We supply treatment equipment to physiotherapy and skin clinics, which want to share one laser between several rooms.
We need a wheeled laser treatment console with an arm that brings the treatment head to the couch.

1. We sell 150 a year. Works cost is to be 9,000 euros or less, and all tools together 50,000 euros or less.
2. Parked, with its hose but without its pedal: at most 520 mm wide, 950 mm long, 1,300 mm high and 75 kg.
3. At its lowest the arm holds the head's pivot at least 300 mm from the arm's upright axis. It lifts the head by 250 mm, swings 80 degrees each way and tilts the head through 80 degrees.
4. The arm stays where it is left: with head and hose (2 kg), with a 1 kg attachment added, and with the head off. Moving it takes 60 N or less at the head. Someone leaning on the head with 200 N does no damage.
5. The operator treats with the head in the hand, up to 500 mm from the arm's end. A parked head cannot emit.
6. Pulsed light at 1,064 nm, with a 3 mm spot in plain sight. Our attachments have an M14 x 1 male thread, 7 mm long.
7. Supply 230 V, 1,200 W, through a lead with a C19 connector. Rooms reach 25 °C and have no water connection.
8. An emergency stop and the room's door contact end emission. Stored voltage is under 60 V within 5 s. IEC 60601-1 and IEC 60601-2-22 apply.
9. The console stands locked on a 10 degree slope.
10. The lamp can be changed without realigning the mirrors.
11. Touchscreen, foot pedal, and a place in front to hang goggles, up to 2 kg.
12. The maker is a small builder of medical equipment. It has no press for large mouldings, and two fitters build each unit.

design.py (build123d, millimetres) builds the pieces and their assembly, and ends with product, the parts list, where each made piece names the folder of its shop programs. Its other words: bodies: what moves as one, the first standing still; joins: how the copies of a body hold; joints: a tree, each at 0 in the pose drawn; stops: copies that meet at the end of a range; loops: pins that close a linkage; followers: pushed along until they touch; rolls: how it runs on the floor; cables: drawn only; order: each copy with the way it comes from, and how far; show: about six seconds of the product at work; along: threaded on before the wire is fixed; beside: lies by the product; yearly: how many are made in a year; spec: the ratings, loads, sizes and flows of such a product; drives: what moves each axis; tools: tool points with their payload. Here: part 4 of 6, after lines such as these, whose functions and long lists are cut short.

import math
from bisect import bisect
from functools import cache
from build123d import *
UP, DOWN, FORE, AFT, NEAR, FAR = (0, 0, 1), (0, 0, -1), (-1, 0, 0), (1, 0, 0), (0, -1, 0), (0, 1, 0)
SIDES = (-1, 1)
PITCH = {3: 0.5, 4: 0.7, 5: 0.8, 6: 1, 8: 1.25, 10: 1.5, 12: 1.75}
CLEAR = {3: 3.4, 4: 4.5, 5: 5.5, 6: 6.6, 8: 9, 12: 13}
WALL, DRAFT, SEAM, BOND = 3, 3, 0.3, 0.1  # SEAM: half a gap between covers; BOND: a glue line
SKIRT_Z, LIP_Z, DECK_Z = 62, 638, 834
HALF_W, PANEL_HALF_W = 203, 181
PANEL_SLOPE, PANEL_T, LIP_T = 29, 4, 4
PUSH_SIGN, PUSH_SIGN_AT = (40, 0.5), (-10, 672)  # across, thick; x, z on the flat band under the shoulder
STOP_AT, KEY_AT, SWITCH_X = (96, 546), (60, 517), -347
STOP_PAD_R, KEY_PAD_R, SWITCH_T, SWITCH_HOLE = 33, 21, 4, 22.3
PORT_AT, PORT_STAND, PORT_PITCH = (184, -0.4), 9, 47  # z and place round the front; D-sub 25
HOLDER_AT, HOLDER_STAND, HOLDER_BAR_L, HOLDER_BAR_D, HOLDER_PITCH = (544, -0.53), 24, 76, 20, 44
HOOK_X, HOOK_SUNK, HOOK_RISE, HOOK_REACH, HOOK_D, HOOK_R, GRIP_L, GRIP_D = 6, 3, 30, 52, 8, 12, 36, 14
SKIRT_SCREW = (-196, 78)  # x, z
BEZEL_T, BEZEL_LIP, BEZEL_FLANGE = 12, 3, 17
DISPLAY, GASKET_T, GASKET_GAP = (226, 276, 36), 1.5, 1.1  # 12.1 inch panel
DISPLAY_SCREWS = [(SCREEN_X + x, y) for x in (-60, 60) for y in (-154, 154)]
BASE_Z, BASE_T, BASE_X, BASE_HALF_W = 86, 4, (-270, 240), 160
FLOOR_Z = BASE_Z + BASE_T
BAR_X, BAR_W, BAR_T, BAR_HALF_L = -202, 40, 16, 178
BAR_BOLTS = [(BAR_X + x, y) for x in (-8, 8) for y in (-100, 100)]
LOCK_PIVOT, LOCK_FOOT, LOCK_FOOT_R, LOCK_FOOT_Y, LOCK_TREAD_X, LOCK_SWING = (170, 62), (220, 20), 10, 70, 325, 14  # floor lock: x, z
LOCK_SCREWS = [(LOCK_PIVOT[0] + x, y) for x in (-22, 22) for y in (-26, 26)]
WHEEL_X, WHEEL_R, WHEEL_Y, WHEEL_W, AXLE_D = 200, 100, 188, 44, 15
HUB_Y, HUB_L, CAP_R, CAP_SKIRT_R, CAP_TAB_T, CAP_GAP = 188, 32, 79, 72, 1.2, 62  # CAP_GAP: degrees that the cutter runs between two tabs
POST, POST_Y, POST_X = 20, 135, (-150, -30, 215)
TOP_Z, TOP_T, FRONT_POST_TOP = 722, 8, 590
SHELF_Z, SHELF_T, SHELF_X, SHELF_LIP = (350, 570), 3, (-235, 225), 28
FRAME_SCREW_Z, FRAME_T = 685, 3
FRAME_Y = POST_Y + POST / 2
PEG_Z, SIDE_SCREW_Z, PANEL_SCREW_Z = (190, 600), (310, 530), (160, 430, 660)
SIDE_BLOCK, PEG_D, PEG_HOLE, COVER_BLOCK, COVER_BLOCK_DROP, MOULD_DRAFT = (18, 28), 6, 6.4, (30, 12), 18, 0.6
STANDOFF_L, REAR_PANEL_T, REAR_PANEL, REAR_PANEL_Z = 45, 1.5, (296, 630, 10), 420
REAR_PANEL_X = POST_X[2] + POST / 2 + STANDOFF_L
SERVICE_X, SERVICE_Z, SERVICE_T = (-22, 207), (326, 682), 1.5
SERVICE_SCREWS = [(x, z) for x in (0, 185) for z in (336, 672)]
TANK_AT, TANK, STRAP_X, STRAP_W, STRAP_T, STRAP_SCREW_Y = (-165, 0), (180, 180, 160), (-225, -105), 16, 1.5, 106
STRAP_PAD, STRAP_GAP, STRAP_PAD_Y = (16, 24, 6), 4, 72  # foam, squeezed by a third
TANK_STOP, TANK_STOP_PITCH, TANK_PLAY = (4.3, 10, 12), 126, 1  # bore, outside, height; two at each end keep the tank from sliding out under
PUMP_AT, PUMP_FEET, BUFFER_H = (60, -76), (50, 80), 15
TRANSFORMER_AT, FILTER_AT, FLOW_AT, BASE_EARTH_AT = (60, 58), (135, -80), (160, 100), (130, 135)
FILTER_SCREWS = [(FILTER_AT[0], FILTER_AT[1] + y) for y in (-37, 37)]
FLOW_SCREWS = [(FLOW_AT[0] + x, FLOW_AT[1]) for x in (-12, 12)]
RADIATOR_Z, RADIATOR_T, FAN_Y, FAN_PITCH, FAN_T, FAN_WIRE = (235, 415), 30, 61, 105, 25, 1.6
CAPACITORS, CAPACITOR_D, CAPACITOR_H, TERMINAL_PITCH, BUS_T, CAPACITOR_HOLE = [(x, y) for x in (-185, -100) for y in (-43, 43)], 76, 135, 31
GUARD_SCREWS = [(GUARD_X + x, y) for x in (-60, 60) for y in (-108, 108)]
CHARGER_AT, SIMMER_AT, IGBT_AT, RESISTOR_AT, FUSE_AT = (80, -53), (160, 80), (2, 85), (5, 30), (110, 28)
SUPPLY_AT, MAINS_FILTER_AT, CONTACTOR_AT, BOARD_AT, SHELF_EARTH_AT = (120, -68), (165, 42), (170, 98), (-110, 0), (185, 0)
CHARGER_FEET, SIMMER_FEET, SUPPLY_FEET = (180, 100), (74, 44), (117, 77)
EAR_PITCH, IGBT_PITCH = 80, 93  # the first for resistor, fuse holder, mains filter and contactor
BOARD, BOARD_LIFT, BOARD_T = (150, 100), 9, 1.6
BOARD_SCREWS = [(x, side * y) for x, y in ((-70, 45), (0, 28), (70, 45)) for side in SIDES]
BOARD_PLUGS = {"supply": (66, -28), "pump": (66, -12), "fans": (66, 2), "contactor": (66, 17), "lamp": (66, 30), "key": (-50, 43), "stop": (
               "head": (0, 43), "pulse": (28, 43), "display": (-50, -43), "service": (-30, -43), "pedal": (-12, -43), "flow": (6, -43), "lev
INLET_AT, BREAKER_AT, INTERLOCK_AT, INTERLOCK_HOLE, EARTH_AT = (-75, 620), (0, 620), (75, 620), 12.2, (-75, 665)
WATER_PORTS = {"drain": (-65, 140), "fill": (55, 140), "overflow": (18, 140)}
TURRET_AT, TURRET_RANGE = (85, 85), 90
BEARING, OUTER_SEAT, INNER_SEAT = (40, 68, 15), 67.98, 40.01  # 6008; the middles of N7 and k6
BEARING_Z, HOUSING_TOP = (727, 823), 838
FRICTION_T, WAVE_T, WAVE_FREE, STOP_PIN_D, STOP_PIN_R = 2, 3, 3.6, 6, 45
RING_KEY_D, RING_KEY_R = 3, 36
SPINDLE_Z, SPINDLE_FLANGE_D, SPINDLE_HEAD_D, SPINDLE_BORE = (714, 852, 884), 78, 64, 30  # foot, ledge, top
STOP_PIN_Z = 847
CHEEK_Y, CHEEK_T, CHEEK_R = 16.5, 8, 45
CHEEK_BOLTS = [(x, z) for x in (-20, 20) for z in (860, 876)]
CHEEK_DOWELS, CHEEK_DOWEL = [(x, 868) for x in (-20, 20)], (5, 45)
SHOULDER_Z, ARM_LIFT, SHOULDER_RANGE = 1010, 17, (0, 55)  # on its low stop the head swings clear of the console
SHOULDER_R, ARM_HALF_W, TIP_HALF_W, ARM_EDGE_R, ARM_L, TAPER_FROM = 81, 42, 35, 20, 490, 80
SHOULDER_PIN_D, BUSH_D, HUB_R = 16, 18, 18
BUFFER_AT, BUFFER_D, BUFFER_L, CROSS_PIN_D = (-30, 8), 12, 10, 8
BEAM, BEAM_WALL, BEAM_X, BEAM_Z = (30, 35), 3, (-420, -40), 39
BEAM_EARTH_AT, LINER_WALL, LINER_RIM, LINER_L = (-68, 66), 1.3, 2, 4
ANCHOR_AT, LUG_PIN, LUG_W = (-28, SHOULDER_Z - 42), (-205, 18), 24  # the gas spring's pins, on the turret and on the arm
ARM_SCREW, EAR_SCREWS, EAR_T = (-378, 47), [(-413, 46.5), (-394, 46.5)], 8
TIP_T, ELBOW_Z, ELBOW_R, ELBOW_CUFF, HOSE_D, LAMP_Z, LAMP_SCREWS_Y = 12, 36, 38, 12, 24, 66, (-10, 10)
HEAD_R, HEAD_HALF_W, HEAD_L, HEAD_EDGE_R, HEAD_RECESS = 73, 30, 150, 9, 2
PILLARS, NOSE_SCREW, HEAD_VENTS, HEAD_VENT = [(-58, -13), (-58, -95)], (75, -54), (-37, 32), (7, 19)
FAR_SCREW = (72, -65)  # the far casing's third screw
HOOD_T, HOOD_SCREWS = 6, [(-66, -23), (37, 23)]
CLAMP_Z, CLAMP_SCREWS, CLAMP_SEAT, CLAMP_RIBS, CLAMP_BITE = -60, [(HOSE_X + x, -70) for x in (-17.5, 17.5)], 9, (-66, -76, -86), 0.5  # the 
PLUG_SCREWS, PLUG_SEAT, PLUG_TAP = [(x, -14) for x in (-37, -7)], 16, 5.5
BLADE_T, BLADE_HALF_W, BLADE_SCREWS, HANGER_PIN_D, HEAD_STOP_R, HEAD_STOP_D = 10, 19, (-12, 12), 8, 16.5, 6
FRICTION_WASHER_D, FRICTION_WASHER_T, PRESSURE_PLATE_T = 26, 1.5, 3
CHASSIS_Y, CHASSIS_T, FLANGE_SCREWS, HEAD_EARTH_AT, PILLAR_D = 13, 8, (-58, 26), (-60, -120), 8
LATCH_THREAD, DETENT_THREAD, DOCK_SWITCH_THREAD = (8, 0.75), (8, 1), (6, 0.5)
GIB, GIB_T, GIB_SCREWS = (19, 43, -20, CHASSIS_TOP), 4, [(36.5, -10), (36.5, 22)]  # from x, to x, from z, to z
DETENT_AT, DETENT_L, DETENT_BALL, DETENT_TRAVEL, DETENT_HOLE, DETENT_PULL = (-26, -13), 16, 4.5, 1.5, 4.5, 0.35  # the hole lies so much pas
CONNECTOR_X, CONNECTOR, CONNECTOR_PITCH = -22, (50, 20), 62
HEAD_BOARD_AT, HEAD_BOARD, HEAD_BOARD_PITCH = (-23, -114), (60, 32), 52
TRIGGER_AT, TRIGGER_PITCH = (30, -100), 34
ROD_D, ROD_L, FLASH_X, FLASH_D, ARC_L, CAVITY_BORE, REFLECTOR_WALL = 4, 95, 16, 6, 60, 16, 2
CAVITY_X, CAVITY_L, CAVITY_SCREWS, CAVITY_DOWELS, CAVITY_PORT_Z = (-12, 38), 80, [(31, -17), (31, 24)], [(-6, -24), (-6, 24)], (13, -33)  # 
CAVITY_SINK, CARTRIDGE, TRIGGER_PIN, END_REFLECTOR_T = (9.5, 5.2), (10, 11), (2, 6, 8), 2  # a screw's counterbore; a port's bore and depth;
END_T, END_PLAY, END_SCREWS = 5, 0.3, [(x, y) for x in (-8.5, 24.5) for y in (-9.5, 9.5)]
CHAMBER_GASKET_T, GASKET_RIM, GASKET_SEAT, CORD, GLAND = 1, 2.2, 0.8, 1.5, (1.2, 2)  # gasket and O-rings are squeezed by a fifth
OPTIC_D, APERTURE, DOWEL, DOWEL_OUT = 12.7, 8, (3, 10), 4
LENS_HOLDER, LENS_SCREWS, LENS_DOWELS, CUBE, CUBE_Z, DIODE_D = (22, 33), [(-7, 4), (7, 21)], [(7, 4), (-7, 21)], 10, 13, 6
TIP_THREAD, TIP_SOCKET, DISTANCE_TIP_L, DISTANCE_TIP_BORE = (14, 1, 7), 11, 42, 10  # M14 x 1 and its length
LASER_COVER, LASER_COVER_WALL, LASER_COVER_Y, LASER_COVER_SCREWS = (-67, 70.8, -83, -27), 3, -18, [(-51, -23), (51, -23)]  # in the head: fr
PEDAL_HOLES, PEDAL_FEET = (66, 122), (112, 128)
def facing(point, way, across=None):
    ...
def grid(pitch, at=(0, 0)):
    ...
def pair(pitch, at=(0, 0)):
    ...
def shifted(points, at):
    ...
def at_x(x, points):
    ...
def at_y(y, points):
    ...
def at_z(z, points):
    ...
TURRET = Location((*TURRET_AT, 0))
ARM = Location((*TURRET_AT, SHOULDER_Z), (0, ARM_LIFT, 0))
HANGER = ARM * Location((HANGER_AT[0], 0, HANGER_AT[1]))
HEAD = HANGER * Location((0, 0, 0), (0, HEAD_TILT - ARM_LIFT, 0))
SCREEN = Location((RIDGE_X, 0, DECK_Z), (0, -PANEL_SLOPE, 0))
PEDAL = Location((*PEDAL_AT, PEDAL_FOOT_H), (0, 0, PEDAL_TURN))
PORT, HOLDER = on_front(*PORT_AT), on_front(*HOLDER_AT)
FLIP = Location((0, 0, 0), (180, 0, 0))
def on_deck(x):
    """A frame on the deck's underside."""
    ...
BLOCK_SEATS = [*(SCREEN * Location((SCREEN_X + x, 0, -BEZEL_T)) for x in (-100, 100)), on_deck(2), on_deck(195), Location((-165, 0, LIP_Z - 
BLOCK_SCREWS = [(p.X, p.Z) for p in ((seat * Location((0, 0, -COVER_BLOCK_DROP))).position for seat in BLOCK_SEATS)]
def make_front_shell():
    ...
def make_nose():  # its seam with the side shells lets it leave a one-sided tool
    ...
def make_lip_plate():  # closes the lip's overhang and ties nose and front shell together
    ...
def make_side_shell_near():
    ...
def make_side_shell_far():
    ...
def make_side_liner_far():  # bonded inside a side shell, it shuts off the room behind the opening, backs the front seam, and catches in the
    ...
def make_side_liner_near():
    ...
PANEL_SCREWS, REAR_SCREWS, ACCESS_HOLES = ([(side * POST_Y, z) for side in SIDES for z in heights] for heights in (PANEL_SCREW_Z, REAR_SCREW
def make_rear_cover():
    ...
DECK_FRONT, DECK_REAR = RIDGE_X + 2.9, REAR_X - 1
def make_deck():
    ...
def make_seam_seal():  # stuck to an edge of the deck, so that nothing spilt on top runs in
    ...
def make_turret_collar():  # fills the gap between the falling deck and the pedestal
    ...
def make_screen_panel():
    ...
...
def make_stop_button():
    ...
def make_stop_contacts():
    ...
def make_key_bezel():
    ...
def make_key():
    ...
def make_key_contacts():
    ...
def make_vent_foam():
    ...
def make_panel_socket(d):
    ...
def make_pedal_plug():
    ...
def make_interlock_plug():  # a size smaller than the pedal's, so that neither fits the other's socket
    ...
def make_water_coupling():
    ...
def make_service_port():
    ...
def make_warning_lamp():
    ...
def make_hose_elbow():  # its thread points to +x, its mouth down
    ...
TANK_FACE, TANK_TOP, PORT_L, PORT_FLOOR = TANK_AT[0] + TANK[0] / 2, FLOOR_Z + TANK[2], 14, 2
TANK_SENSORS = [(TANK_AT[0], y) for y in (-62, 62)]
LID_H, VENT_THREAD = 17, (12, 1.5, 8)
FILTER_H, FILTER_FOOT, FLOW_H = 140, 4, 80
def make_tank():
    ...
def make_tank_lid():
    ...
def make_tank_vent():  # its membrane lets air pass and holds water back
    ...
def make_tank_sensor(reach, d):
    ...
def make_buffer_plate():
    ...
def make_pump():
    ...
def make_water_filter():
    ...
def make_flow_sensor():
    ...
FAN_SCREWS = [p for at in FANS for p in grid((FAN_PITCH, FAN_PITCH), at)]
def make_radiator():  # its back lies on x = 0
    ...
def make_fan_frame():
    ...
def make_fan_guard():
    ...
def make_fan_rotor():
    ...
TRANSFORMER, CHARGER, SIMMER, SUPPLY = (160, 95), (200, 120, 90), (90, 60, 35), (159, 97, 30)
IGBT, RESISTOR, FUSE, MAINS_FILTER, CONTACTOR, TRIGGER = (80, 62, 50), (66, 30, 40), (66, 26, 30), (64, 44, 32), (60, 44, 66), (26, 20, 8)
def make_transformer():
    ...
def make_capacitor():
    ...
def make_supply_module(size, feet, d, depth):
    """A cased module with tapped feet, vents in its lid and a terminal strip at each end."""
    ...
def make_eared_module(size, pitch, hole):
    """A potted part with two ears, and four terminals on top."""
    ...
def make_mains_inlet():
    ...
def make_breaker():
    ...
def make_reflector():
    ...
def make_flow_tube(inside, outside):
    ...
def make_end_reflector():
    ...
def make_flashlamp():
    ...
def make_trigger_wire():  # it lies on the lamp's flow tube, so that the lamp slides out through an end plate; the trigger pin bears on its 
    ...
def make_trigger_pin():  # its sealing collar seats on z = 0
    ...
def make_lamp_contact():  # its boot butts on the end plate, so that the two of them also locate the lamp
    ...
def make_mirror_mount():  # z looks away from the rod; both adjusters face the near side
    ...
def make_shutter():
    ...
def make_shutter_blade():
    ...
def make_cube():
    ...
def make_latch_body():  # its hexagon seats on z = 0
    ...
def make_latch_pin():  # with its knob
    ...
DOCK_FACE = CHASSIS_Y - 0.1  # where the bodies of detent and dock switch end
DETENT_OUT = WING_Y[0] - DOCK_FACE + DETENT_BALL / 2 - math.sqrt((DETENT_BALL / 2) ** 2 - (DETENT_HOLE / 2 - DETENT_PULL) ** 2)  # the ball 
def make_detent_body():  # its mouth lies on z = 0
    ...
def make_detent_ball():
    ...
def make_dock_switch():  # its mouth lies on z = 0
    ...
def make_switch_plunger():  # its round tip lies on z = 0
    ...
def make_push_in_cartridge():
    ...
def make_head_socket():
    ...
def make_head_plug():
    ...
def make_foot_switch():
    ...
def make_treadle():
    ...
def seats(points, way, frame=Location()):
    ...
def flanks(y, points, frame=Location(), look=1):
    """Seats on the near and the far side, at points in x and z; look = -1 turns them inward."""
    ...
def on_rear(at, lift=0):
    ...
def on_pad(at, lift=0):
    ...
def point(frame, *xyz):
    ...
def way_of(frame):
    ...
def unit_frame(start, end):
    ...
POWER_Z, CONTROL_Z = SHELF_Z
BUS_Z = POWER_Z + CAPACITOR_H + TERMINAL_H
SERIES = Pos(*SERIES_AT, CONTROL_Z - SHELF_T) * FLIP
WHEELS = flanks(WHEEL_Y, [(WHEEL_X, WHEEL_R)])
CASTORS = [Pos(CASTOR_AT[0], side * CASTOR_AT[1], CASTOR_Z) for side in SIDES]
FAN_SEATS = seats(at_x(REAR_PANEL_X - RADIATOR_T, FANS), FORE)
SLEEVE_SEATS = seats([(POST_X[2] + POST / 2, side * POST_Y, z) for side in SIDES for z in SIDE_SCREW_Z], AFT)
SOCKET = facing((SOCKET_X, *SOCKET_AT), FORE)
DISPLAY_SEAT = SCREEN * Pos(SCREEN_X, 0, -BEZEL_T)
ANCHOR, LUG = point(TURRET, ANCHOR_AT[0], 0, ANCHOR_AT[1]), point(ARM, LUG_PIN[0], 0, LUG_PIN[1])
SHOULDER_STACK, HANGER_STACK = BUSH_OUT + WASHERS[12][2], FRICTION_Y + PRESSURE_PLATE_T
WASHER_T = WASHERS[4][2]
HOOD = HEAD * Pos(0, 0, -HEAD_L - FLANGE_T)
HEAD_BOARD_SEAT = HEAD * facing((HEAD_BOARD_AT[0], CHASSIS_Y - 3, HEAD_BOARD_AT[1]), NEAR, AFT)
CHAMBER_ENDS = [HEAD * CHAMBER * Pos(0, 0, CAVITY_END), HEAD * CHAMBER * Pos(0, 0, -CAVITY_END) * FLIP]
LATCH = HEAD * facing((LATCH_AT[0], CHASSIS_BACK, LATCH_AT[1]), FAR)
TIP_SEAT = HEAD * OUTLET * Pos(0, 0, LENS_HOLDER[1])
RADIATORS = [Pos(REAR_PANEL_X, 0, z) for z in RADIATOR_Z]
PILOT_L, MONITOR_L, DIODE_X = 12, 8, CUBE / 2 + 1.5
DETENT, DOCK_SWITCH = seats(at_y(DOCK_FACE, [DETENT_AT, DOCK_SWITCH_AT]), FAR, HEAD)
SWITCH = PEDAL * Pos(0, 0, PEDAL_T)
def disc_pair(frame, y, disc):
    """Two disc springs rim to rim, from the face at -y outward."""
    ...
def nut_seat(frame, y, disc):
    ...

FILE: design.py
FASTENERS = {
    "Base screw": ("ISO4762 M8x20", seats(at_z(BASE_Z, [*POSTS[:4], *AXLE_BOLTS]), DOWN)),
    "Base earth stud": ("STUD M5x16", seats(at_z(BASE_Z, [BASE_EARTH_AT]), UP)),
    "Base earth nut": ("ISO4032 M5", seats(at_z(FLOOR_Z, [BASE_EARTH_AT]), UP)),
    "Rear upright screw": ("ISO4762 M8x55", seats(at_z(BASE_Z, POSTS[4:]), DOWN)),
    "Castor bar screw": ("ISO4762 M6x20", seats(at_z(FLOOR_Z, BAR_BOLTS), UP)),
    "Axle set screw": ("ISO4026 M6x16", seats([(WHEEL_X, side * POST_Y, WHEEL_R + AXLE_D / 2 + 15.99) for side in SIDES], UP)),
    "Shell peg": ("ISO2338 6x30", seats([(POST_X[1] - POST / 2, side * POST_Y, z) for side in SIDES for z in PEG_Z], AFT)),
    "Strap screw": ("ISO7380 M4x8", seats(at_z(FLOOR_Z + STRAP_T, STRAP_SCREWS), UP)),
    "Tank stop screw": ("ISO7380 M4x16", seats(at_z(FLOOR_Z + TANK_STOP[2], TANK_STOPS), UP)),
    "Pump nut": ("ISO10511 M4", seats(at_z(FLOOR_Z + BUFFER_H + 2, grid(PUMP_FEET, PUMP_AT)), UP)),
    "Transformer screw": ("ISO4762 M8x20", seats(at_z(BASE_Z, [TRANSFORMER_AT]), DOWN)),
    "Filter screw": ("ISO4762 M4x10", seats(at_z(FLOOR_Z + FILTER_FOOT, FILTER_SCREWS), UP)),
    "Flow sensor screw": ("ISO7380 M4x12", seats(at_z(BASE_Z, FLOW_SCREWS), DOWN)),
    "Floor lock screw": ("ISO4762 M5x8", seats(at_z(BASE_Z - 3, LOCK_SCREWS), DOWN)),
    "Power shelf nut": ("CLINCH M5", flanks(SHELF_HALF_W - SHELF_T, SHELF_SCREWS[::2], look=-1)),
    "Control shelf nut": ("CLINCH M5", flanks(SHELF_HALF_W - SHELF_T, SHELF_SCREWS[1::2], look=-1)),
    "Power module nut": ("CLINCH M4", seats(at_z(POWER_Z - SHELF_T, POWER_CLINCH), DOWN)),
    "Control module nut": ("CLINCH M4", seats(at_z(CONTROL_Z - SHELF_T, CONTROL_CLINCH), DOWN)),
    "Power module screw": ("ISO4762 M4x10", seats(at_z(POWER_Z + 3, POWER_CLINCH[4:]), UP)),
    "Guard washer": ("ISO7089 M4", seats(at_z(POWER_Z + WALL, GUARD_SCREWS), UP)),
    "Guard screw": ("ISO4762 M4x10", seats(at_z(POWER_Z + WALL + WASHER_T, GUARD_SCREWS), UP)),
    "Control module screw": ("ISO4762 M4x10", seats(at_z(CONTROL_Z + 3, CONTROL_CLINCH), UP)),
    "Series switch nut": ("CLINCH M4", seats(at_z(CONTROL_Z, SERIES_CLINCH), UP)),
    "Series switch screw": ("ISO4762 M4x10", seats(at_z(CONTROL_Z - SHELF_T - 3, SERIES_CLINCH), DOWN)),
    "Charger screw": ("ISO4762 M4x10", seats(at_z(POWER_Z - SHELF_T, grid(CHARGER_FEET, CHARGER_AT) + grid(SIMMER_FEET, SIMMER_AT)), DOWN)),
    "Terminal screw": ("ISO7380 M5x10", seats(at_z(BUS_Z + BUS_T, TERMINALS), UP)),
    "Supply screw": ("ISO7380 M3x6", seats(at_z(CONTROL_Z - SHELF_T, grid(SUPPLY_FEET, SUPPLY_AT)), DOWN)),
    "Board standoff": ("STANDOFF M3x12", seats(at_z(CONTROL_Z - SHELF_T, shifted(BOARD_SCREWS, BOARD_AT)), UP)),
    "Board screw": ("ISO7380 M3x8", seats(at_z(CONTROL_Z + BOARD_LIFT + BOARD_T, shifted(BOARD_SCREWS, BOARD_AT)), UP)),
    "Shelf earth stud": ("STUD M5x16", seats(at_z(CONTROL_Z - SHELF_T, [SHELF_EARTH_AT]), UP)),
    "Shelf earth nut": ("ISO4032 M5", seats(at_z(CONTROL_Z, [SHELF_EARTH_AT]), UP)),
    "Shelf screw": ("ISO4762 M5x30", flanks(FRAME_Y + FRAME_T, SHELF_SCREWS)),
    "Side frame screw": ("ISO4762 M5x16", flanks(FRAME_Y + FRAME_T, FRAME_SCREWS)),
    "Side frame nut": ("CLINCH M4", flanks(FRAME_Y, BLOCK_SCREWS, look=-1)),
    "Service cover nut": ("CLINCH M4", flanks(FRAME_Y, SERVICE_SCREWS, look=-1)),
    "Service cover screw": ("ISO7380 M4x8", flanks(FRAME_Y + FRAME_T + SERVICE_T, SERVICE_SCREWS)),
    "Top plate screw": ("ISO4762 M8x25", seats(at_z(HOUSING_FOOT, POSTS[2:]), UP)),
    "Housing screw": ("ISO4762 M6x20", seats(at_z(TOP_Z, HOUSING_BOLTS), DOWN, TURRET)),
    "Cover block washer": ("ISO7089 M4", flanks(FRAME_Y + FRAME_T + COVER_BLOCK[1], BLOCK_SCREWS)),
    "Cover block screw": ("ISO4762 M4x20", flanks(FRAME_Y + FRAME_T + COVER_BLOCK[1] + WASHER_T, BLOCK_SCREWS)),
    "Bezel insert": ("INSERT M4x6", seats(at_z(-BEZEL_T, DISPLAY_SCREWS), DOWN, SCREEN)),
    "Display screw": ("ISO7380 M4x8", seats(at_z(-BEZEL_T - 2, DISPLAY_SCREWS), DOWN, SCREEN)),
    "Skirt screw": ("ISO4762 M4x20", flanks(BAR_HALF_L + 12, [SKIRT_SCREW])),
    "Holder screw": ("TAPPING 4.2x19", seats(at_z(-12, pair(HOLDER_PITCH)), DOWN, HOLDER)),
    "Holder bar screw": ("ISO7380 M5x16", [HOLDER * facing((side * (HOLDER_BAR_L / 2 + 7), 0, HOLDER_STAND), (side, 0, 0)) for side in SIDES]),
    "Port screw": ("TAPPING 2.9x6.5", seats(at_z(PORT_STAND + 0.8, pair(PORT_PITCH)), UP, PORT)),
    "Side shell washer": ("ISO7089 M4", [place * Pos(0, 0, SIDE_BLOCK[0]) for place in SLEEVE_SEATS]),
    "Side shell screw": ("ISO4762 M4x35", [place * Pos(0, 0, SIDE_BLOCK[0] + WASHER_T) for place in SLEEVE_SEATS]),
    "Rear panel screw": ("ISO7380 M5x10", [on_rear(at) for at in PANEL_SCREWS]),
    "Rear cover nut": ("CLINCH M4", seats(at_x(REAR_PANEL_X, REAR_SCREWS), FORE)),
    "Rear cover screw": ("ISO7380 M4x10", [on_rear(at, WALL) for at in REAR_SCREWS]),
    "Radiator screw": ("ISO7380 M4x8", [on_rear(at) for at in RADIATOR_SCREWS]),
    "Fan screw": ("ISO4762 M4x35", seats(at_x(REAR_PANEL_X - RADIATOR_T - FAN_T - FAN_WIRE, FAN_SCREWS), FORE)),
    "Inlet nut": ("CLINCH M3", seats(at_x(REAR_PANEL_X, INLET_SCREWS), FORE)),
    "Inlet screw": ("ISO7380 M3x8", [on_rear(at, 3) for at in INLET_SCREWS]),
    "Breaker screw": ("ISO7380 M3x8", [on_rear(at) for at in BREAKER_SCREWS]),
    "Earth stud": ("STUD M5x16", [on_rear(EARTH_AT) * FLIP]),
    "Earth nut": ("ISO4032 M5", seats(at_x(REAR_PANEL_X, [EARTH_AT]), FORE)),
    "Pedal screw": ("ISO7380 M4x12", seats(at_z(0, grid(PEDAL_HOLES)), DOWN, PEDAL)),
    "Pedal nut": ("ISO10511 M4", seats(at_z(3, grid(PEDAL_HOLES)), UP, SWITCH)),
    "Pedal foot": ("FOOT 12x3", seats(at_z(0, grid(PEDAL_FEET)), UP, PEDAL)),
    "Cheek screw": ("ISO4762 M6x20", flanks(CHEEK_OUT, CHEEK_BOLTS, TURRET)),
    "Pedestal insert": ("INSERT M4x8", seats(at_y(-CHEEK_OUT, PEDESTAL_SCREWS), FAR, TURRET)),
    "Pedestal screw": ("ISO4762 M4x70", seats(at_y(PEDESTAL_SEAT, PEDESTAL_SCREWS), FAR, TURRET)),
    "Anchor clip": ("DIN6799 6", [Pos(ANCHOR) * facing((0, -CHEEK_OUT - 0.25, 0), NEAR, AFT)]),
    "Beam screw": ("ISO4762 M5x12", seats(at_z(BEAM_Z + BEAM_WALL, BEAM_SCREWS), UP, ARM)),
    "Lug clip": ("DIN6799 6", [ARM * facing((LUG_PIN[0], -LUG_W / 2 - 0.25, LUG_PIN[1]), NEAR, UP)]),
    "Knuckle set screw": ("ISO4028 M6x12", seats([(KEYWAY_FLOOR + DOG_CLEAR + 12, 0, 0)], AFT, ARM)),
    "Beam earth washer": ("ISO7089 M4", seats(at_y(-BEAM[0] / 2, [BEAM_EARTH_AT]), NEAR, ARM)),
    "Beam earth screw": ("ISO7380 M4x5", seats(at_y(-BEAM[0] / 2 - WASHER_T, [BEAM_EARTH_AT]), NEAR, ARM)),
    "Shoulder washer": ("ISO7089 M12", seats([(0, -BUSH_OUT, 0)], NEAR, ARM)),
    "Shoulder cover screw": ("ISO7380 M4x10", flanks(ARM_HALF_W, [(0, 0)], ARM)),
    "Arm insert": ("INSERT M4x8", seats(at_y(-BEAM[0] / 2, [ARM_SCREW]), FAR, ARM)),
    "Arm cover screw": ("ISO4762 M4x45", seats(at_y(ARM_SEAT, [ARM_SCREW]), FAR, ARM)),
    "Tip cap washer": ("ISO7089 M4", flanks(EAR_Y, EAR_SCREWS, ARM)),
    "Tip cap screw": ("ISO4762 M4x55", seats(at_y(EAR_Y + WASHER_T, EAR_SCREWS), FAR, ARM)),
    "Tip cap nut": ("ISO10511 M4", seats(at_y(-EAR_Y - WASHER_T, EAR_SCREWS), NEAR, ARM)),
    "Lamp screw": ("ISO4762 M3x20", seats([(TIP_X, y, LAMP_Z) for y in LAMP_SCREWS_Y], AFT, ARM)),
    "Hanger nut": ("ISO10511 M8", nut_seat(HEAD, HANGER_STACK, DISC_A16)),
    "Gib screw": ("ISO7380 M4x12", seats(at_y(CHASSIS_Y - GIB_T, GIB_HOLES), NEAR, HEAD)),
    "Chamber washer": ("ISO7089 M4", seats(at_y(CAVITY_SINK[1] - CHASSIS_Y, CAVITY_SCREWS), NEAR, HEAD * CHAMBER)),
    "Chamber screw": ("ISO4762 M4x30", seats(at_y(CAVITY_SINK[1] - CHASSIS_Y - WASHER_T, CAVITY_SCREWS), NEAR, HEAD * CHAMBER)),
    "Rod seal": (f"ORING {ROD_D}x{CORD}", [end * Pos(0, 0, GASKET_SEAT + GLAND[1] - CORD / 2) for end in CHAMBER_ENDS]),
    "Lamp seal": (f"ORING {FLASH_D}x{CORD}", [end * Pos(FLASH_X, 0, GASKET_SEAT + GLAND[1] - CORD / 2) for end in CHAMBER_ENDS]),
    "Head earth screw": ("ISO7380 M3x8", seats(at_y(CHASSIS_Y, [HEAD_EARTH_AT]), NEAR, HEAD)),
    "End plate screw": ("ISO4762 M3x12", [end * Pos(x, y, END_T) for end in CHAMBER_ENDS for x, y in END_SCREWS]),
    "Mount screw": ("ISO7380 M4x14", seats(at_y(CHASSIS_BACK, MOUNT_HOLES), FAR, HEAD)),
    "Optics screw": ("ISO4762 M3x12", seats(at_y(CHASSIS_BACK, OPTICS_HOLES), FAR, HEAD)),
    "Laser cover screw": ("ISO4762 M3x40", seats(at_y(LASER_COVER_Y, LASER_COVER_SCREWS), NEAR, HEAD)),
    "Trigger screw": ("ISO7380 M3x8", seats(at_y(CHASSIS_Y - 3, pair(TRIGGER_PITCH, TRIGGER_AT)), NEAR, HEAD)),
    "Head board screw": ("ISO7380 M3x12", seats(at_z(BOARD_T, pair(HEAD_BOARD_PITCH)), UP, HEAD_BOARD_SEAT)),
    "Flange screw": ("ISO4762 M4x16", seats(at_z(5, FLANGE_HOLES), DOWN, HOOD)),
    "Socket screw": ("ISO7380 M3x8", seats(at_z(2 - HEAD_L, pair(CONNECTOR_PITCH, (CONNECTOR_X, 0))), UP, HEAD)),
    "Hood screw": ("ISO4762 M4x16", seats(at_z(-HOOD_T, HOOD_SCREWS), DOWN, HOOD)),
    "Plug screw": ("ISO4762 M3x10", seats(at_y(PLUG_SEAT, PLUG_SCREWS), FAR, HOOD)),
    "Clamp insert": ("INSERT M3x6", seats(at_y(0, CLAMP_SCREWS), FAR, HOOD)),
    "Clamp screw": ("ISO4762 M3x16", seats(at_y(CLAMP_SEAT, CLAMP_SCREWS), FAR, HOOD)),
    "Near casing screw": ("ISO7380 M3x8", seats(at_y(-HEAD_HALF_W, PILLARS), NEAR, HEAD)),
    "Near nose screw": ("ISO7380 M3x20", seats(at_y(-PANEL_IN - WALL, [NOSE_SCREW]), NEAR, HEAD)),
    "Far casing screw": ("ISO7380 M3x25", seats(at_y(HEAD_HALF_W, PILLARS), FAR, HEAD)),
    "Far nose screw": ("ISO7380 M3x12", seats(at_y(PANEL_IN + WALL, [FAR_SCREW]), FAR, HEAD)),
}


def fitted(name):
    designation, places = FASTENERS[name]
    return [place * make_standard(designation) for place in places]


if __name__ == "__main__":
    cover_block, side_block, panel_nut = make_cover_block(), make_side_block(), make_panel_nut(16, 18, 2.5)
    assembly = Compound(children=[
        # chassis and wheels
        Pos(0, 0, BASE_Z) * make_base_plate(),  # Base plate-1
        Pos(0, 0, BASE_Z) * make_castor_bar(),  # Castor bar-1
        *[Pos(0, side * POST_Y, FLOOR_Z) * make_axle_block() for side in SIDES],  # Axle block
        *[place * make_stub_axle() for place in flanks(AXLE_SHOULDER_Y, [(WHEEL_X, WHEEL_R)])],  # Stub axle
        *[place * make_wheel_bearings() for place in WHEELS],  # Wheel bearings
        *[place * make_wheel_centre() for place in WHEELS],  # Wheel centre
        *[place * make_tyre() for place in WHEELS],  # Tyre
        *[place * Pos(0, 0, HUB_Z + HUB_L + 0.1) * make_circlip() for place in WHEELS],  # Axle circlip
        *[place * Pos(0, 0, CAP_Z) * make_wheel_cap() for place in WHEELS],  # Wheel cap
        *[place * make_castor_head() for place in CASTORS],  # Castor head
        *[place * make_castor_fork() for place in CASTORS],  # Castor fork
        *[place * facing((CASTOR_AXLE[0], 0, CASTOR_AXLE[1]), FAR) * make_castor_wheel() for place in CASTORS],  # Castor wheel
        make_lock_bracket(),  # Floor lock-1
        make_lock_pedal(),  # Floor lock pedal-1
        *[place * make_ring(8, 2 * LOCK_FOOT_R, 24) for place in flanks(LOCK_FOOT_Y - 12, [LOCK_FOOT])],  # Floor lock foot
        *[Pos(*at) * make_front_upright() for at in POSTS[:2]],  # Front upright
        *[Pos(*at) * make_middle_upright() for at in POSTS[2:4]],  # Middle upright
        *[Pos(*at) * make_rear_upright() for at in POSTS[4:]],  # Rear upright
        Pos(0, 0, POWER_Z) * make_power_shelf(),  # Power shelf-1
        Pos(0, 0, CONTROL_Z) * make_control_shelf(),  # Control shelf-1
        *[Pos(0, y, 0) * make_side_frame() for y in (-FRAME_Y - FRAME_T, FRAME_Y)],  # Side frame
        *[Pos(0, y, 0) * make_service_cover() for y in (-FRAME_Y - FRAME_T - SERVICE_T, FRAME_Y + FRAME_T)],  # Service cover
        *[Pos(*TURRET_AT, z) * make_grommet() for z in SHELF_Z],  # Shelf grommet
        Pos(0, 0, TOP_Z) * make_top_plate(),  # Top plate-1
        *[place * make_standoff() for place in seats(at_x(REAR_PANEL_X - STANDOFF_L, PANEL_SCREWS), AFT)],  # Panel standoff
        Pos(REAR_PANEL_X, 0, 0) * make_rear_panel(),  # Rear panel-1
        # cooling
        Pos(*TANK_AT, FLOOR_Z) * make_tank(),  # Tank-1
        Pos(*TANK_AT, TANK_TOP) * make_tank_lid(),  # Tank lid-1
        Pos(*TANK_AT, TANK_TOP + LID_H) * make_tank_vent(),  # Tank vent-1
        Pos(*TANK_SENSORS[0], TANK_TOP) * make_tank_sensor(70, 8),  # Level switch-1
        Pos(*TANK_SENSORS[1], TANK_TOP) * make_tank_sensor(110, 5),  # Temperature probe-1
        *[Pos(x, 0, FLOOR_Z) * make_tank_strap() for x in STRAP_X],  # Tank strap
        *[Pos(x, side * STRAP_PAD_Y, TANK_TOP - (STRAP_PAD[2] - STRAP_GAP) / 2) * make_strap_pad() for x in STRAP_X for side in SIDES],  # Strap pad
        *[Pos(*at, FLOOR_Z) * make_ring(*TANK_STOP) for at in TANK_STOPS],  # Tank stop
        *[Pos(*at, FLOOR_Z) * make_buffer_plate() for at in grid(PUMP_FEET, PUMP_AT)],  # Pump mount foot
        *[Pos(*at, FLOOR_Z + 1.5) * make_ring(0, 15, BUFFER_H - 3) for at in grid(PUMP_FEET, PUMP_AT)],  # Pump mount rubber
        *[Pos(*at, FLOOR_Z + BUFFER_H) * FLIP * make_buffer_plate() for at in grid(PUMP_FEET, PUMP_AT)],  # Pump mount top
        Pos(*PUMP_AT, FLOOR_Z + BUFFER_H) * make_pump(),  # Pump-1
        Pos(*FILTER_AT, FLOOR_Z) * make_water_filter(),  # Water filter-1
        Pos(*FLOW_AT, FLOOR_Z) * make_flow_sensor(),  # Flow sensor-1
        *[place * make_radiator() for place in RADIATORS],  # Radiator
        *[place * make_fan_frame() for place in FAN_SEATS],  # Fan frame
        *[place * make_fan_rotor() for place in FAN_SEATS],  # Fan rotor
        *[place * Pos(0, 0, FAN_T) * make_fan_guard() for place in FAN_SEATS],  # Fan guard
        *[on_rear(at) * make_water_coupling() for at in WATER_PORTS.values()],  # Water coupling
        *[on_rear(at, -REAR_PANEL_T) * FLIP * panel_nut for at in WATER_PORTS.values()],  # Coupling nut
        # supply and control
        Pos(*TRANSFORMER_AT, FLOOR_Z) * make_transformer(),  # Transformer-1
        *[Pos(*at, POWER_Z) * make_capacitor() for at in CAPACITORS],  # Capacitor
        *[place * make_capacitor_nut() for place in seats(at_z(POWER_Z - SHELF_T, CAPACITORS), DOWN)],  # Capacitor nut
        *[Pos(x, 0, BUS_Z) * make_bus_bar() for x in TERMINAL_X[::3]],  # Bus bar
        Pos(0, 0, BUS_Z) * make_bus_link(),  # Bus link-1
        Pos(0, 0, POWER_Z) * make_capacitor_guard(),  # Capacitor guard-1
        Pos(*CHARGER_AT, POWER_Z) * make_supply_module(CHARGER, CHARGER_FEET, 4, 9),  # Charger-1
        Pos(*SIMMER_AT, POWER_Z) * make_supply_module(SIMMER, SIMMER_FEET, 4, 9),  # Simmer module-1
        Pos(*IGBT_AT, POWER_Z) * make_eared_module(IGBT, IGBT_PITCH, CLEAR[4]),  # Pulse switch-1
        SERIES * make_eared_module(IGBT, IGBT_PITCH, CLEAR[4]),  # Series switch-1
        Pos(*RESISTOR_AT, POWER_Z) * make_eared_module(RESISTOR, EAR_PITCH, CLEAR[4]),  # Discharge resistor-1
        Pos(*FUSE_AT, POWER_Z) * make_eared_module(FUSE, EAR_PITCH, CLEAR[4]),  # Bank fuse-1
        Pos(*SUPPLY_AT, CONTROL_Z) * make_supply_module(SUPPLY, SUPPLY_FEET, 3, 4),  # Power supply-1
        Pos(*MAINS_FILTER_AT, CONTROL_Z) * make_eared_module(MAINS_FILTER, EAR_PITCH, CLEAR[4]),  # Mains filter-1
        Pos(*CONTACTOR_AT, CONTROL_Z) * make_eared_module(CONTACTOR, EAR_PITCH, CLEAR[4]),  # Contactor-1
        Pos(*BOARD_AT, CONTROL_Z + BOARD_LIFT) * make_control_board(),  # Control board-1
        on_rear(INLET_AT) * make_mains_inlet(),  # Mains inlet-1
        on_rear(BREAKER_AT, -REAR_PANEL_T) * make_breaker(),  # Breaker-1
        on_rear(INTERLOCK_AT) * make_panel_socket(12),  # Interlock socket-1
        on_rear(INTERLOCK_AT, -REAR_PANEL_T) * FLIP * make_panel_nut(12, 14, 2.5),  # Interlock socket nut-1
        on_rear(INTERLOCK_AT) * make_interlock_plug(),  # Interlock plug-1
        # covers and what they carry
        make_deck(),  # Deck-1
        *[place * make_seam_seal() for place in (on_deck(DECK_FRONT) * Rot(0, 0, 180), on_deck(DECK_REAR))],  # Seam seal
        TURRET * make_turret_collar(),  # Turret collar-1
        *[seat * Pos(0, side * (FRAME_Y + FRAME_T + COVER_BLOCK[1] / 2), 0) * cover_block for seat in BLOCK_SEATS for side in SIDES],  # Cover block
        SCREEN * make_screen_panel(),  # Screen panel-1
        SCREEN * make_bezel(),  # Bezel-1

        SCREEN * Pos(0, 0, -BEZEL_T - GASKET_T) * make_screen_gasket(),  # Screen gasket-1
        DISPLAY_SEAT * make_display(),  # Display-1
        DISPLAY_SEAT * make_display_glass(),  # Display glass-1
        make_front_shell(),  # Front shell-1
        make_nose(),  # Nose-1
        Pos(0, 0, LIP_Z - LIP_T - BOND) * make_lip_plate(),  # Lip plate-1
        make_skirt_block_near(),  # Near skirt block-1
        make_skirt_block_far(),  # Far skirt block-1
        make_vent_foam(),  # Vent foam-1
        Pos(SWITCH_X, 0, 0) * make_switch_pad(),  # Switch pad-1
        on_pad(STOP_AT) * make_ring(SWITCH_HOLE, 60, 1),  # Stop plate-1
        on_pad(STOP_AT, 1) * make_stop_body(),  # Stop body-1
        on_pad(STOP_AT, 1) * make_stop_button(),  # Stop button-1
        on_pad(STOP_AT, -SWITCH_T) * FLIP * make_ring(22, 29, 6),  # Stop nut-1
        on_pad(STOP_AT, 1) * make_stop_contacts(),  # Stop contacts-1
        on_pad(KEY_AT) * make_key_bezel(),  # Key switch-1
        on_pad(KEY_AT) * make_key(),  # Key-1
        on_pad(KEY_AT, -SWITCH_T) * FLIP * make_ring(22, 28.6, 5),  # Key switch nut-1
        on_pad(KEY_AT) * make_key_contacts(),  # Key contacts-1
        SOCKET * make_socket_boss(),  # Socket boss-1
        SOCKET * make_panel_socket(16),  # Pedal socket-1
        SOCKET * Pos(0, 0, -SWITCH_T) * FLIP * panel_nut,  # Pedal socket nut-1
        SOCKET * make_pedal_plug(),  # Pedal plug-1
        PORT * make_port_frame(),  # Port frame-1
        PORT * Pos(0, 0, PORT_STAND) * make_service_port(),  # Service port-1
        HOLDER * make_holder_bracket(),  # Holder bracket-1
        HOLDER * make_holder_pad(),  # Holder pad-1
        HOLDER * Pos(0, 0, HOLDER_STAND) * Rot(0, 90, 0) * make_holder_bar(),  # Holder bar-1
        HOLDER * Pos(HOOK_X, 0, HOLDER_STAND) * make_holder_hook(),  # Holder hook-1
        HOLDER * facing((HOOK_X - HOOK_REACH + GRIP_L - 8.5, HOOK_RISE, HOLDER_STAND), FORE) * make_holder_grip(),  # Holder grip-1
        make_side_shell_near(),  # Near side shell-1
        make_side_shell_far(),  # Far side shell-1
        make_side_liner_near(),  # Near side liner-1
        make_side_liner_far(),  # Far side liner-1
        *[place * make_ring(0, *PUSH_SIGN) for place in flanks(HALF_W + BOND, [PUSH_SIGN_AT])],  # Push sign
        *[Pos(x + POST / 2, side * POST_Y, z) * Rot(90 - 90 * side, 0, 0) * side_block for side in SIDES for x, heights in zip(POST_X[1:], (PEG_Z, SIDE_SCREW_Z)) for z in heights],  # Side block
        *[place * make_ring(4.3, PEG_D, SIDE_BLOCK[0]) for place in SLEEVE_SEATS],  # Side block sleeve
        make_rear_cover(),  # Rear cover-1
        # turret
        TURRET * make_turret_housing(),  # Turret housing-1
        *[TURRET * Pos(0, 0, z) * make_bearing_outer() for z in BEARING_Z],  # Bearing outer ring
        *[TURRET * Pos(0, 0, z) * make_bearing_inner() for z in BEARING_Z],  # Bearing inner ring
        TURRET * make_spindle(),  # Spindle-1
        TURRET * Pos(0, 0, BEARING_Z[0]) * FLIP * make_ring_nut(BEARING[0], 58, 9),  # Spindle nut-1
        TURRET * Pos(0, 0, HOUSING_TOP) * make_friction_ring(),  # Friction ring-1
        TURRET * Pos(0, 0, HOUSING_TOP + FRICTION_T - (WAVE_FREE - WAVE_T) / 2) * make_wave_spring(),  # Wave spring-1
        TURRET * Pos(0, RING_KEY_R, HOUSING_TOP + 0.4) * make_hard_dowel(RING_KEY_D, 12),  # Friction ring pin-1
        *[place * make_hard_dowel(STOP_PIN_D, 24) for place in seats(at_z(HOUSING_TOP - 12, TURRET_STOPS), UP, TURRET)],  # Turret stop
        TURRET * facing((14 - SPINDLE_FLANGE_D / 2, 0, STOP_PIN_Z), FORE) * make_hard_dowel(STOP_PIN_D, 24),  # Turret stop pin-1
        *[place * make_hard_dowel(*CHEEK_DOWEL) for place in seats(at_y(-CHEEK_DOWEL[1] / 2, CHEEK_DOWELS), FAR, TURRET)],  # Cheek dowel
        *[TURRET * Pos(0, y, 0) * make_cheek() for y in (-CHEEK_OUT, CHEEK_Y)],  # Cheek
        *[place * make_flanged_bush() for place in flanks(CHEEK_OUT, [(0, SHOULDER_Z)], TURRET)],  # Shoulder bush
        *[place * make_cheek_spacer() for place in seats(at_y(0, PEDESTAL_SCREWS), FAR, TURRET)],  # Cheek spacer
        Pos(ANCHOR) * facing((0, CHEEK_OUT, 0), FAR) * make_anchor_pin(),  # Anchor pin-1
        *[place * make_eye_spacer() for place in flanks(CHEEK_Y, [(0, 0)], Pos(ANCHOR), -1)],  # Eye spacer
        TURRET * make_pedestal_cover_near(),  # Near pedestal cover-1
        TURRET * make_pedestal_cover_far(),  # Far pedestal cover-1
        TURRET * make_shoulder_shroud(),  # Shoulder shroud-1
        TURRET * make_pedestal_block_near(),  # Near pedestal block-1
        TURRET * make_pedestal_block_far(),  # Far pedestal block-1
        # arm
        unit_frame(ANCHOR, LUG) * make_gas_rod(),  # Gas spring rod-1
        unit_frame(LUG, ANCHOR) * make_gas_tube(),  # Gas spring tube-1
        ARM * make_knuckle(),  # Knuckle-1
        *[place * make_ring(SHOULDER_PIN_D + 0.2, 2 * HUB_R, CHEEK_Y - BEAM[0] / 2) for place in flanks(BEAM[0] / 2, [(0, 0)], ARM)],  # Friction disc
        ARM * facing((0, 0, 0), FAR, AFT) * make_shoulder_pin(),  # Shoulder pin-1
        *[place * make_disc_spring(*DISC_B25) for place in disc_pair(ARM, SHOULDER_STACK, DISC_B25)],  # Shoulder disc spring
        nut_seat(ARM, SHOULDER_STACK, DISC_B25)[0] * make_ring_nut(12, 21, 7.6),  # Shoulder nut-1
        *[place * make_shoulder_screw() for place in flanks(BEAM[0] / 2, [BUFFER_AT], ARM)],  # Buffer screw
        *[place * make_ring(CROSS_PIN_D, BUFFER_D, BUFFER_L) for place in flanks(BEAM[0] / 2, [BUFFER_AT], ARM)],  # Buffer sleeve
        ARM * make_beam(),  # Beam-1
        *[ARM * facing((x, 0, BEAM_Z + BEAM[1] / 2), way, FAR) * make_beam_liner() for x, way in zip(BEAM_X, (FORE, AFT))],  # Beam liner
        ARM * make_spring_lug(),  # Spring lug-1
        ARM * facing((LUG_PIN[0], LUG_W / 2, LUG_PIN[1]), FAR) * make_lug_pin(),  # Lug pin-1
        HANGER * make_hanger_blade(),  # Hanger blade-1
        HANGER * facing((0, BLADE_T / 2, 0), NEAR) * make_ring(HANGER_PIN_D + 0.02, HANGER_PIN_D + 2, BLADE_T),  # Hanger bush-1
        ARM * make_tip_cap(),  # Tip cap-1
        ARM * Pos(TIP_X - TIP_T, 0, ELBOW_Z) * make_hose_elbow(),  # Hose elbow-1
        ARM * facing((TIP_X, 0, ELBOW_Z), AFT, UP) * make_panel_nut(25, 29, 5),  # Elbow nut-1
        ARM * facing((TIP_X - TIP_T, 0, LAMP_Z), FORE, UP) * make_warning_lamp(),  # Warning lamp-1
        ARM * make_arm_cover_near(),  # Near arm cover-1
        ARM * make_arm_cover_far(),  # Far arm cover-1
        ARM * make_arm_boss_near(),  # Near arm boss-1
        ARM * make_arm_boss_far(),  # Far arm boss-1
        # the shoe on which the head is parked
        HEAD * make_dock_shoe(),  # Dock shoe-1
        HEAD * facing((0, PIN_SEAT_Y, 0), FAR) * make_hanger_pin(),  # Hanger pin-1
        HEAD * Rot(0, -HEAD_STOP_TURN, 0) * make_pressure_plate(),  # Pressure plate-1
        HEAD * facing((HEAD_STOP_AT[0], WING_Y[1] - 26.3, HEAD_STOP_AT[1]), FAR) * make_hard_dowel(HEAD_STOP_D, 26),  # Head stop pin-1
        *[place * make_ring(HANGER_PIN_D + 0.2, FRICTION_WASHER_D, FRICTION_WASHER_T) for place in flanks(BLADE_T / 2, [(0, 0)], HEAD)],  # Friction washer
        *[place * make_disc_spring(*DISC_A16) for place in disc_pair(HEAD, HANGER_STACK, DISC_A16)],  # Hanger disc spring
        # laser head
        HEAD * make_head_chassis(),  # Head chassis-1
        *[HEAD * Location((0, CHASSIS_Y - GIB_T / 2, 0), (0, 0, angle)) * make_dock_gib() for angle in (180, 0)],  # Dock gib
        LATCH * make_latch_body(),  # Latch body-1
        LATCH * make_latch_pin(),  # Latch pin-1
        DETENT * make_detent_body(),  # Detent body-1
        DETENT * Pos(0, 0, DETENT_OUT - DETENT_BALL / 2) * make_detent_ball(),  # Detent ball-1
        DOCK_SWITCH * make_dock_switch(),  # Dock switch-1
        DOCK_SWITCH * Pos(0, 0, WING_Y[0] - DOCK_FACE) * make_switch_plunger(),  # Dock switch plunger-1
        DOCK_SWITCH * Pos(0, 0, CHASSIS_Y - GIB_T - DOCK_FACE) * FLIP * make_panel_nut(DOCK_SWITCH_THREAD[0], 8, 2.5),  # Dock switch nut-1
        *[place * make_hard_dowel(*DOWEL) for place in seats(at_y(CHASSIS_Y - DOWEL_OUT, OPTICS_DOWELS), FAR, HEAD)],  # Optics dowel
        HEAD * CHAMBER * make_pump_chamber(),  # Pump chamber-1
        HEAD * CHAMBER * make_reflector(),  # Reflector-1
        CHAMBER_ENDS[0] * Pos(0, 0, CAP_FACE - CAVITY_END) * make_crossover_cap(),  # Crossover cap-1
        CHAMBER_ENDS[1] * Pos(0, 0, CAP_FACE - CAVITY_END) * make_outlet_cap(),  # Outlet cap-1
        HEAD * CHAMBER * make_flow_tube(*FLOW_TUBES[0][:2]),  # Rod flow tube-1
        HEAD * CHAMBER * Pos(FLASH_X, 0, 0) * make_flow_tube(*FLOW_TUBES[1][:2]),  # Lamp flow tube-1
        *[end * Pos(0, 0, -END_REFLECTOR_T) * make_end_reflector() for end in CHAMBER_ENDS],  # End reflector
        *[end * Pos(0, 0, (GASKET_SEAT - CHAMBER_GASKET_T) / 2) * make_chamber_gasket() for end in CHAMBER_ENDS],  # Chamber gasket
        *[end * make_end_plate() for end in CHAMBER_ENDS],  # End plate
        HEAD * CHAMBER * Pos(0, 0, -ROD_L / 2) * make_ring(0, ROD_D, ROD_L),  # Laser rod-1
        HEAD * CHAMBER * Pos(FLASH_X, 0, 0) * make_flashlamp(),  # Flashlamp-1
        HEAD * CHAMBER * Pos(FLASH_X, 0, 0) * make_trigger_wire(),  # Trigger wire-1
        HEAD * CHAMBER * facing((CAVITY_X[1], 0, 0), AFT) * make_trigger_pin(),  # Trigger pin-1
        *[end * Pos(FLASH_X, 0, END_T) * make_lamp_contact() for end in CHAMBER_ENDS],  # Lamp contact
        *[place * make_push_in_cartridge() for place in seats(CAVITY_PORTS, AFT, HEAD * CHAMBER)],  # Water fitting
        *[HEAD * place * make_mirror_mount() for place in MOUNTS],  # Mirror mount
        HEAD * MOUNTS[0] * make_ring(0, OPTIC_D, 3),  # Rear mirror-1
        HEAD * MOUNTS[1] * make_ring(0, OPTIC_D, 3),  # Output mirror-1
        HEAD * SHUTTER * make_shutter(),  # Shutter-1
        HEAD * SHUTTER * make_shutter_blade(),  # Shutter blade-1
        HEAD * make_laser_cover(),  # Laser cover-1
        HEAD * OUTLET * make_lens_holder(),  # Lens holder-1
        HEAD * OUTLET * Pos(0, 0, 1) * make_ring(0, OPTIC_D, 3),  # Lens-1
        HEAD * OUTLET * Pos(0, 0, CUBE_Z) * make_cube(),  # Combiner cube-1
        HEAD * OUTLET * facing((DIODE_X, 0, CUBE_Z), AFT) * make_ring(0, DIODE_D, PILOT_L),  # Aiming laser-1
        HEAD * OUTLET * facing((-DIODE_X, 0, CUBE_Z), FORE) * make_ring(0, DIODE_D, MONITOR_L),  # Energy monitor-1
        TIP_SEAT * Pos(0, 0, -TIP_SOCKET) * make_ring(0, OPTIC_D, 2),  # Window-1
        TIP_SEAT * make_distance_tip(),  # Distance tip-1
        HEAD * facing((TRIGGER_AT[0], CHASSIS_Y, TRIGGER_AT[1]), NEAR, AFT) * make_eared_module(TRIGGER, TRIGGER_PITCH, CLEAR[3]),  # Trigger module-1
        *[HEAD_BOARD_SEAT * Pos(x, y, -3) * make_ring(3.2, 6, 3) for x, y in pair(HEAD_BOARD_PITCH)],  # Board spacer
        HEAD_BOARD_SEAT * make_head_board(),  # Head board-1
        HEAD * Pos(0, 0, -HEAD_L) * make_head_flange(),  # Head flange-1
        HEAD * Pos(0, 0, -HEAD_L) * make_head_socket(),  # Head socket-1
        HOOD * make_head_plug(),  # Head plug-1
        HOOD * make_connector_hood(),  # Connector hood-1
        HOOD * make_hose_clamp(),  # Hose clamp-1
        *[place * make_casing_pillar() for place in seats(at_y(CHASSIS_Y, PILLARS), NEAR, HEAD)],  # Casing pillar
        *[place * make_ring(3.2, 6, CASING_IN - CHASSIS_BACK) for place in seats(at_y(CHASSIS_BACK, PILLARS), FAR, HEAD)],  # Casing spacer
        HEAD * facing((NOSE_SCREW[0], -CHASSIS_Y, NOSE_SCREW[1]), NEAR) * make_ring(3.2, 6, PANEL_IN - CHASSIS_Y),  # Near nose spacer-1
        HEAD * facing((FAR_SCREW[0], CHASSIS_BACK, FAR_SCREW[1]), FAR) * make_ring(3.2, 6, PANEL_IN - CHASSIS_BACK),  # Far nose spacer-1
        HEAD * make_head_casing_near(),  # Near head casing-1
        HEAD * make_head_casing_far(),  # Far head casing-1
        # pedal
        PEDAL * make_pedal_base(),  # Pedal base-1
        PEDAL * make_pedal_hoop(),  # Pedal hoop-1
        SWITCH * make_foot_switch(),  # Foot switch-1
        SWITCH * make_treadle(),  # Treadle-1
        # fasteners
        *fitted("Base screw"),  # Base screw
        *fitted("Base earth stud"),  # Base earth stud
        *fitted("Base earth nut"),  # Base earth nut
        *fitted("Rear upright screw"),  # Rear upright screw
        *fitted("Castor bar screw"),  # Castor bar screw
        *fitted("Axle set screw"),  # Axle set screw
        *fitted("Shell peg"),  # Shell peg
        *fitted("Strap screw"),  # Strap screw
        *fitted("Tank stop screw"),  # Tank stop screw
        *fitted("Pump nut"),  # Pump nut
        *fitted("Transformer screw"),  # Transformer screw
        *fitted("Filter screw"),  # Filter screw
        *fitted("Flow sensor screw"),  # Flow sensor screw
        *fitted("Floor lock screw"),  # Floor lock screw
        *fitted("Power shelf nut"),  # Power shelf nut
        *fitted("Control shelf nut"),  # Control shelf nut
        *fitted("Power module nut"),  # Power module nut
        *fitted("Control module nut"),  # Control module nut
        *fitted("Power module screw"),  # Power module screw
        *fitted("Guard washer"),  # Guard washer
        *fitted("Guard screw"),  # Guard screw
        *fitted("Control module screw"),  # Control module screw
        *fitted("Series switch nut"),  # Series switch nut
        *fitted("Series switch screw"),  # Series switch screw
        *fitted("Charger screw"),  # Charger screw
        *fitted("Terminal screw"),  # Terminal screw
        *fitted("Supply screw"),  # Supply screw
        *fitted("Board standoff"),  # Board standoff
        *fitted("Board screw"),  # Board screw
        *fitted("Shelf earth stud"),  # Shelf earth stud
        *fitted("Shelf earth nut"),  # Shelf earth nut
        *fitted("Shelf screw"),  # Shelf screw
        *fitted("Side frame screw"),  # Side frame screw
        *fitted("Side frame nut"),  # Side frame nut
        *fitted("Service cover nut"),  # Service cover nut
        *fitted("Service cover screw"),  # Service cover screw
        *fitted("Top plate screw"),  # Top plate screw
        *fitted("Housing screw"),  # Housing screw
        *fitted("Cover block washer"),  # Cover block washer
        *fitted("Cover block screw"),  # Cover block screw
        *fitted("Bezel insert"),  # Bezel insert
        *fitted("Display screw"),  # Display screw
        *fitted("Skirt screw"),  # Skirt screw
        *fitted("Holder screw"),  # Holder screw
        *fitted("Holder bar screw"),  # Holder bar screw
        *fitted("Port screw"),  # Port screw
        *fitted("Side shell washer"),  # Side shell washer
        *fitted("Side shell screw"),  # Side shell screw
        *fitted("Rear panel screw"),  # Rear panel screw
        *fitted("Rear cover nut"),  # Rear cover nut
        *fitted("Rear cover screw"),  # Rear cover screw
        *fitted("Radiator screw"),  # Radiator screw
        *fitted("Fan screw"),  # Fan screw
        *fitted("Inlet nut"),  # Inlet nut
        *fitted("Inlet screw"),  # Inlet screw
        *fitted("Breaker screw"),  # Breaker screw
        *fitted("Earth stud"),  # Earth stud
        *fitted("Earth nut"),  # Earth nut
        *fitted("Pedal screw"),  # Pedal screw
        *fitted("Pedal nut"),  # Pedal nut
        *fitted("Pedal foot"),  # Pedal foot
        *fitted("Cheek screw"),  # Cheek screw
        *fitted("Pedestal insert"),  # Pedestal insert
        *fitted("Pedestal screw"),  # Pedestal screw
        *fitted("Anchor clip"),  # Anchor clip
        *fitted("Beam screw"),  # Beam screw
        *fitted("Lug clip"),  # Lug clip
        *fitted("Knuckle set screw"),  # Knuckle set screw
        *fitted("Beam earth washer"),  # Beam earth washer
        *fitted("Beam earth screw"),  # Beam earth screw
        *fitted("Shoulder washer"),  # Shoulder washer
        *fitted("Shoulder cover screw"),  # Shoulder cover screw
        *fitted("Arm insert"),  # Arm insert
        *fitted("Arm cover screw"),  # Arm cover screw
        *fitted("Tip cap washer"),  # Tip cap washer
        *fitted("Tip cap screw"),  # Tip cap screw
        *fitted("Tip cap nut"),  # Tip cap nut
        *fitted("Lamp screw"),  # Lamp screw
        *fitted("Hanger nut"),  # Hanger nut
        *fitted("Gib screw"),  # Gib screw
        *fitted("Chamber washer"),  # Chamber washer
        *fitted("Chamber screw"),  # Chamber screw
        *fitted("Rod seal"),  # Rod seal
        *fitted("Lamp seal"),  # Lamp seal
        *fitted("Head earth screw"),  # Head earth screw
        *fitted("End plate screw"),  # End plate screw
        *fitted("Mount screw"),  # Mount screw
        *fitted("Optics screw"),  # Optics screw
        *fitted("Laser cover screw"),  # Laser cover screw
        *fitted("Trigger screw"),  # Trigger screw
        *fitted("Head board screw"),  # Head board screw
        *fitted("Flange screw"),  # Flange screw
        *fitted("Socket screw"),  # Socket screw
        *fitted("Hood screw"),  # Hood screw
        *fitted("Plug screw"),  # Plug screw
        *fitted("Clamp insert"),  # Clamp insert
        *fitted("Clamp screw"),  # Clamp screw
        *fitted("Near casing screw"),  # Near casing screw
        *fitted("Near nose screw"),  # Near nose screw
        *fitted("Far casing screw"),  # Far casing screw
        *fitted("Far nose screw"),  # Far nose screw
    ])


# ================================================================ the product

def made(name, material, finish, **more):
    return {name: {"folder": name.lower().replace(" ", "_"), "material": material, "finish": finish, **more}}


def bought(name, what, material, finish, grams, *threads, **more):
    return {name: {"bought": what, "material": material, "finish": finish, "grams": grams, **({"threads": list(threads)} if threads else {}), **more}}


def thread(male, d, z0, z1, pitch=None):
    return {"male": male, "d": d, "pitch": pitch or PITCH[d], "from": [0, 0, z0], "to": [0, 0, z1]}


def taps(d, points, way, depth):
    return [{"male": False, "d": d, "pitch": PITCH[d], "from": list(p), "to": [a - depth * b for a, b in zip(p, way)]} for p in points]


def xyz(vector):
    return [round(v, 4) for v in vector]


def copies(name, *numbers):
    """The copies with these numbers; without any, all of a fastener or the only one of a piece."""
    return [f"{name}-{k}" for k in numbers or range(1, len(FASTENERS[name][1]) + 1 if name in FASTENERS else 2)]


def all_of(*names):
    return [copy for name in names for copy in ([name] if name[-1].isdigit() else copies(name))]


def both(*names):
    return [copy for name in names for copy in copies(name, 1, 2)]


def put(what, way, travel=900):
    return {"put": all_of(what) if isinstance(what, str) and what[0] != "@" else [what] if isinstance(what, str) else what, "from": xyz(way), "travel": travel}


def each_side(*names):
    return [put([f"{name}-{k + 1}" for name in names], (0, side, 0)) for k, side in enumerate(SIDES)]


def fasten(name, *numbers, travel=900, sense=1):
    """Steps that put a fastener's copies in along their own axes."""
    ways = {}
    for copy in copies(name, *numbers):
        ways.setdefault(tuple(xyz(way_of(FASTENERS[name][1][int(copy.rsplit("-")[1]) - 1]) * sense)), []).append(copy)
    return [put(names, way, travel) for way, names in ways.items()]


def group(name, first, *steps):
    return {"group": name, "steps": [{"put": all_of(first)}, *steps]}


def hinge(name, on, moves, at, axis, **more):
    return {"name": name, "type": "hinge", "on": on, "moves": moves, "at": xyz(at), "axis": xyz(axis), **more}


def slide(name, on, moves, at, axis, travel, **more):
    return {"name": name, "type": "slide", "on": on, "moves": moves, "at": xyz(at), "axis": xyz(axis), "range": [0, travel], **more}


def join(kind, piece, *others):
    return [[copy, piece, kind] for copy in all_of(*others)]


def route(radius, *corners):
    """Points and directions along straight runs whose corners are rounded."""
    points = [Vector(c) for c in corners]
    ways = [(b - a).normalized() for a, b in zip(points, points[1:])]
    out = [(points[0], ways[0])]
    for p, a, b in zip(points[1:], ways, ways[1:]):
        reach = radius * math.tan(math.radians(a.get_angle(b)) / 2)
        out += [(p - a * reach, a), (p + b * reach, b)]
    return [*out, (points[-1], ways[-1])]


def cable(d, finish, *corners, body="frame", frame=Location(), then=(), bend=3.6):
    run = route(bend * d, *(point(frame, *c) for c in corners))
    return {"d": d, "finish": finish, "through": [[body, xyz(p), xyz(way)] for p, way in run] + list(then)}


def twin(lead):
    """The red and the black core of a lead, side by side in its room."""
    last = Vector(lead["through"][0][2])
    side, stations = Plane(origin=(0, 0, 0), z_dir=last).x_dir * lead["d"] / 4, []
    for body, p, way in lead["through"]:
        way = Vector(way)
        side, last = side - (last + way) * (side.dot(way) / (1 + last.dot(way))), way
        stations.append((body, Vector(p), side, way))
    return [{"d": lead["d"] / 2, "finish": finish, "through": [[body, xyz(p + side * sense), xyz(way)] for body, p, side, way in stations]} for sense, finish in zip(SIDES, ("red plastic", BLACK_PLASTIC))]


def hop(d, finish, start, end, z):
    """A lead from one terminal up, across at the height z, and down to another."""
    return cable(d, finish, start, (*start[:2], z), *drop(z, end))


def rise(name, z):
    """The start of a lead that rises from a plug of the control board to the height z."""
    x, y = (a + b for a, b in zip(BOARD_AT, BOARD_PLUGS[name]))
    return (x, y, CONTROL_Z + BOARD_LIFT + BOARD_T), (x, y, z)


def drop(z, end):
    return (*end[:2], z), end


def lead(name, z, *corners, d=4):
    return cable(d, "grey plastic", *rise(name, z), *corners)
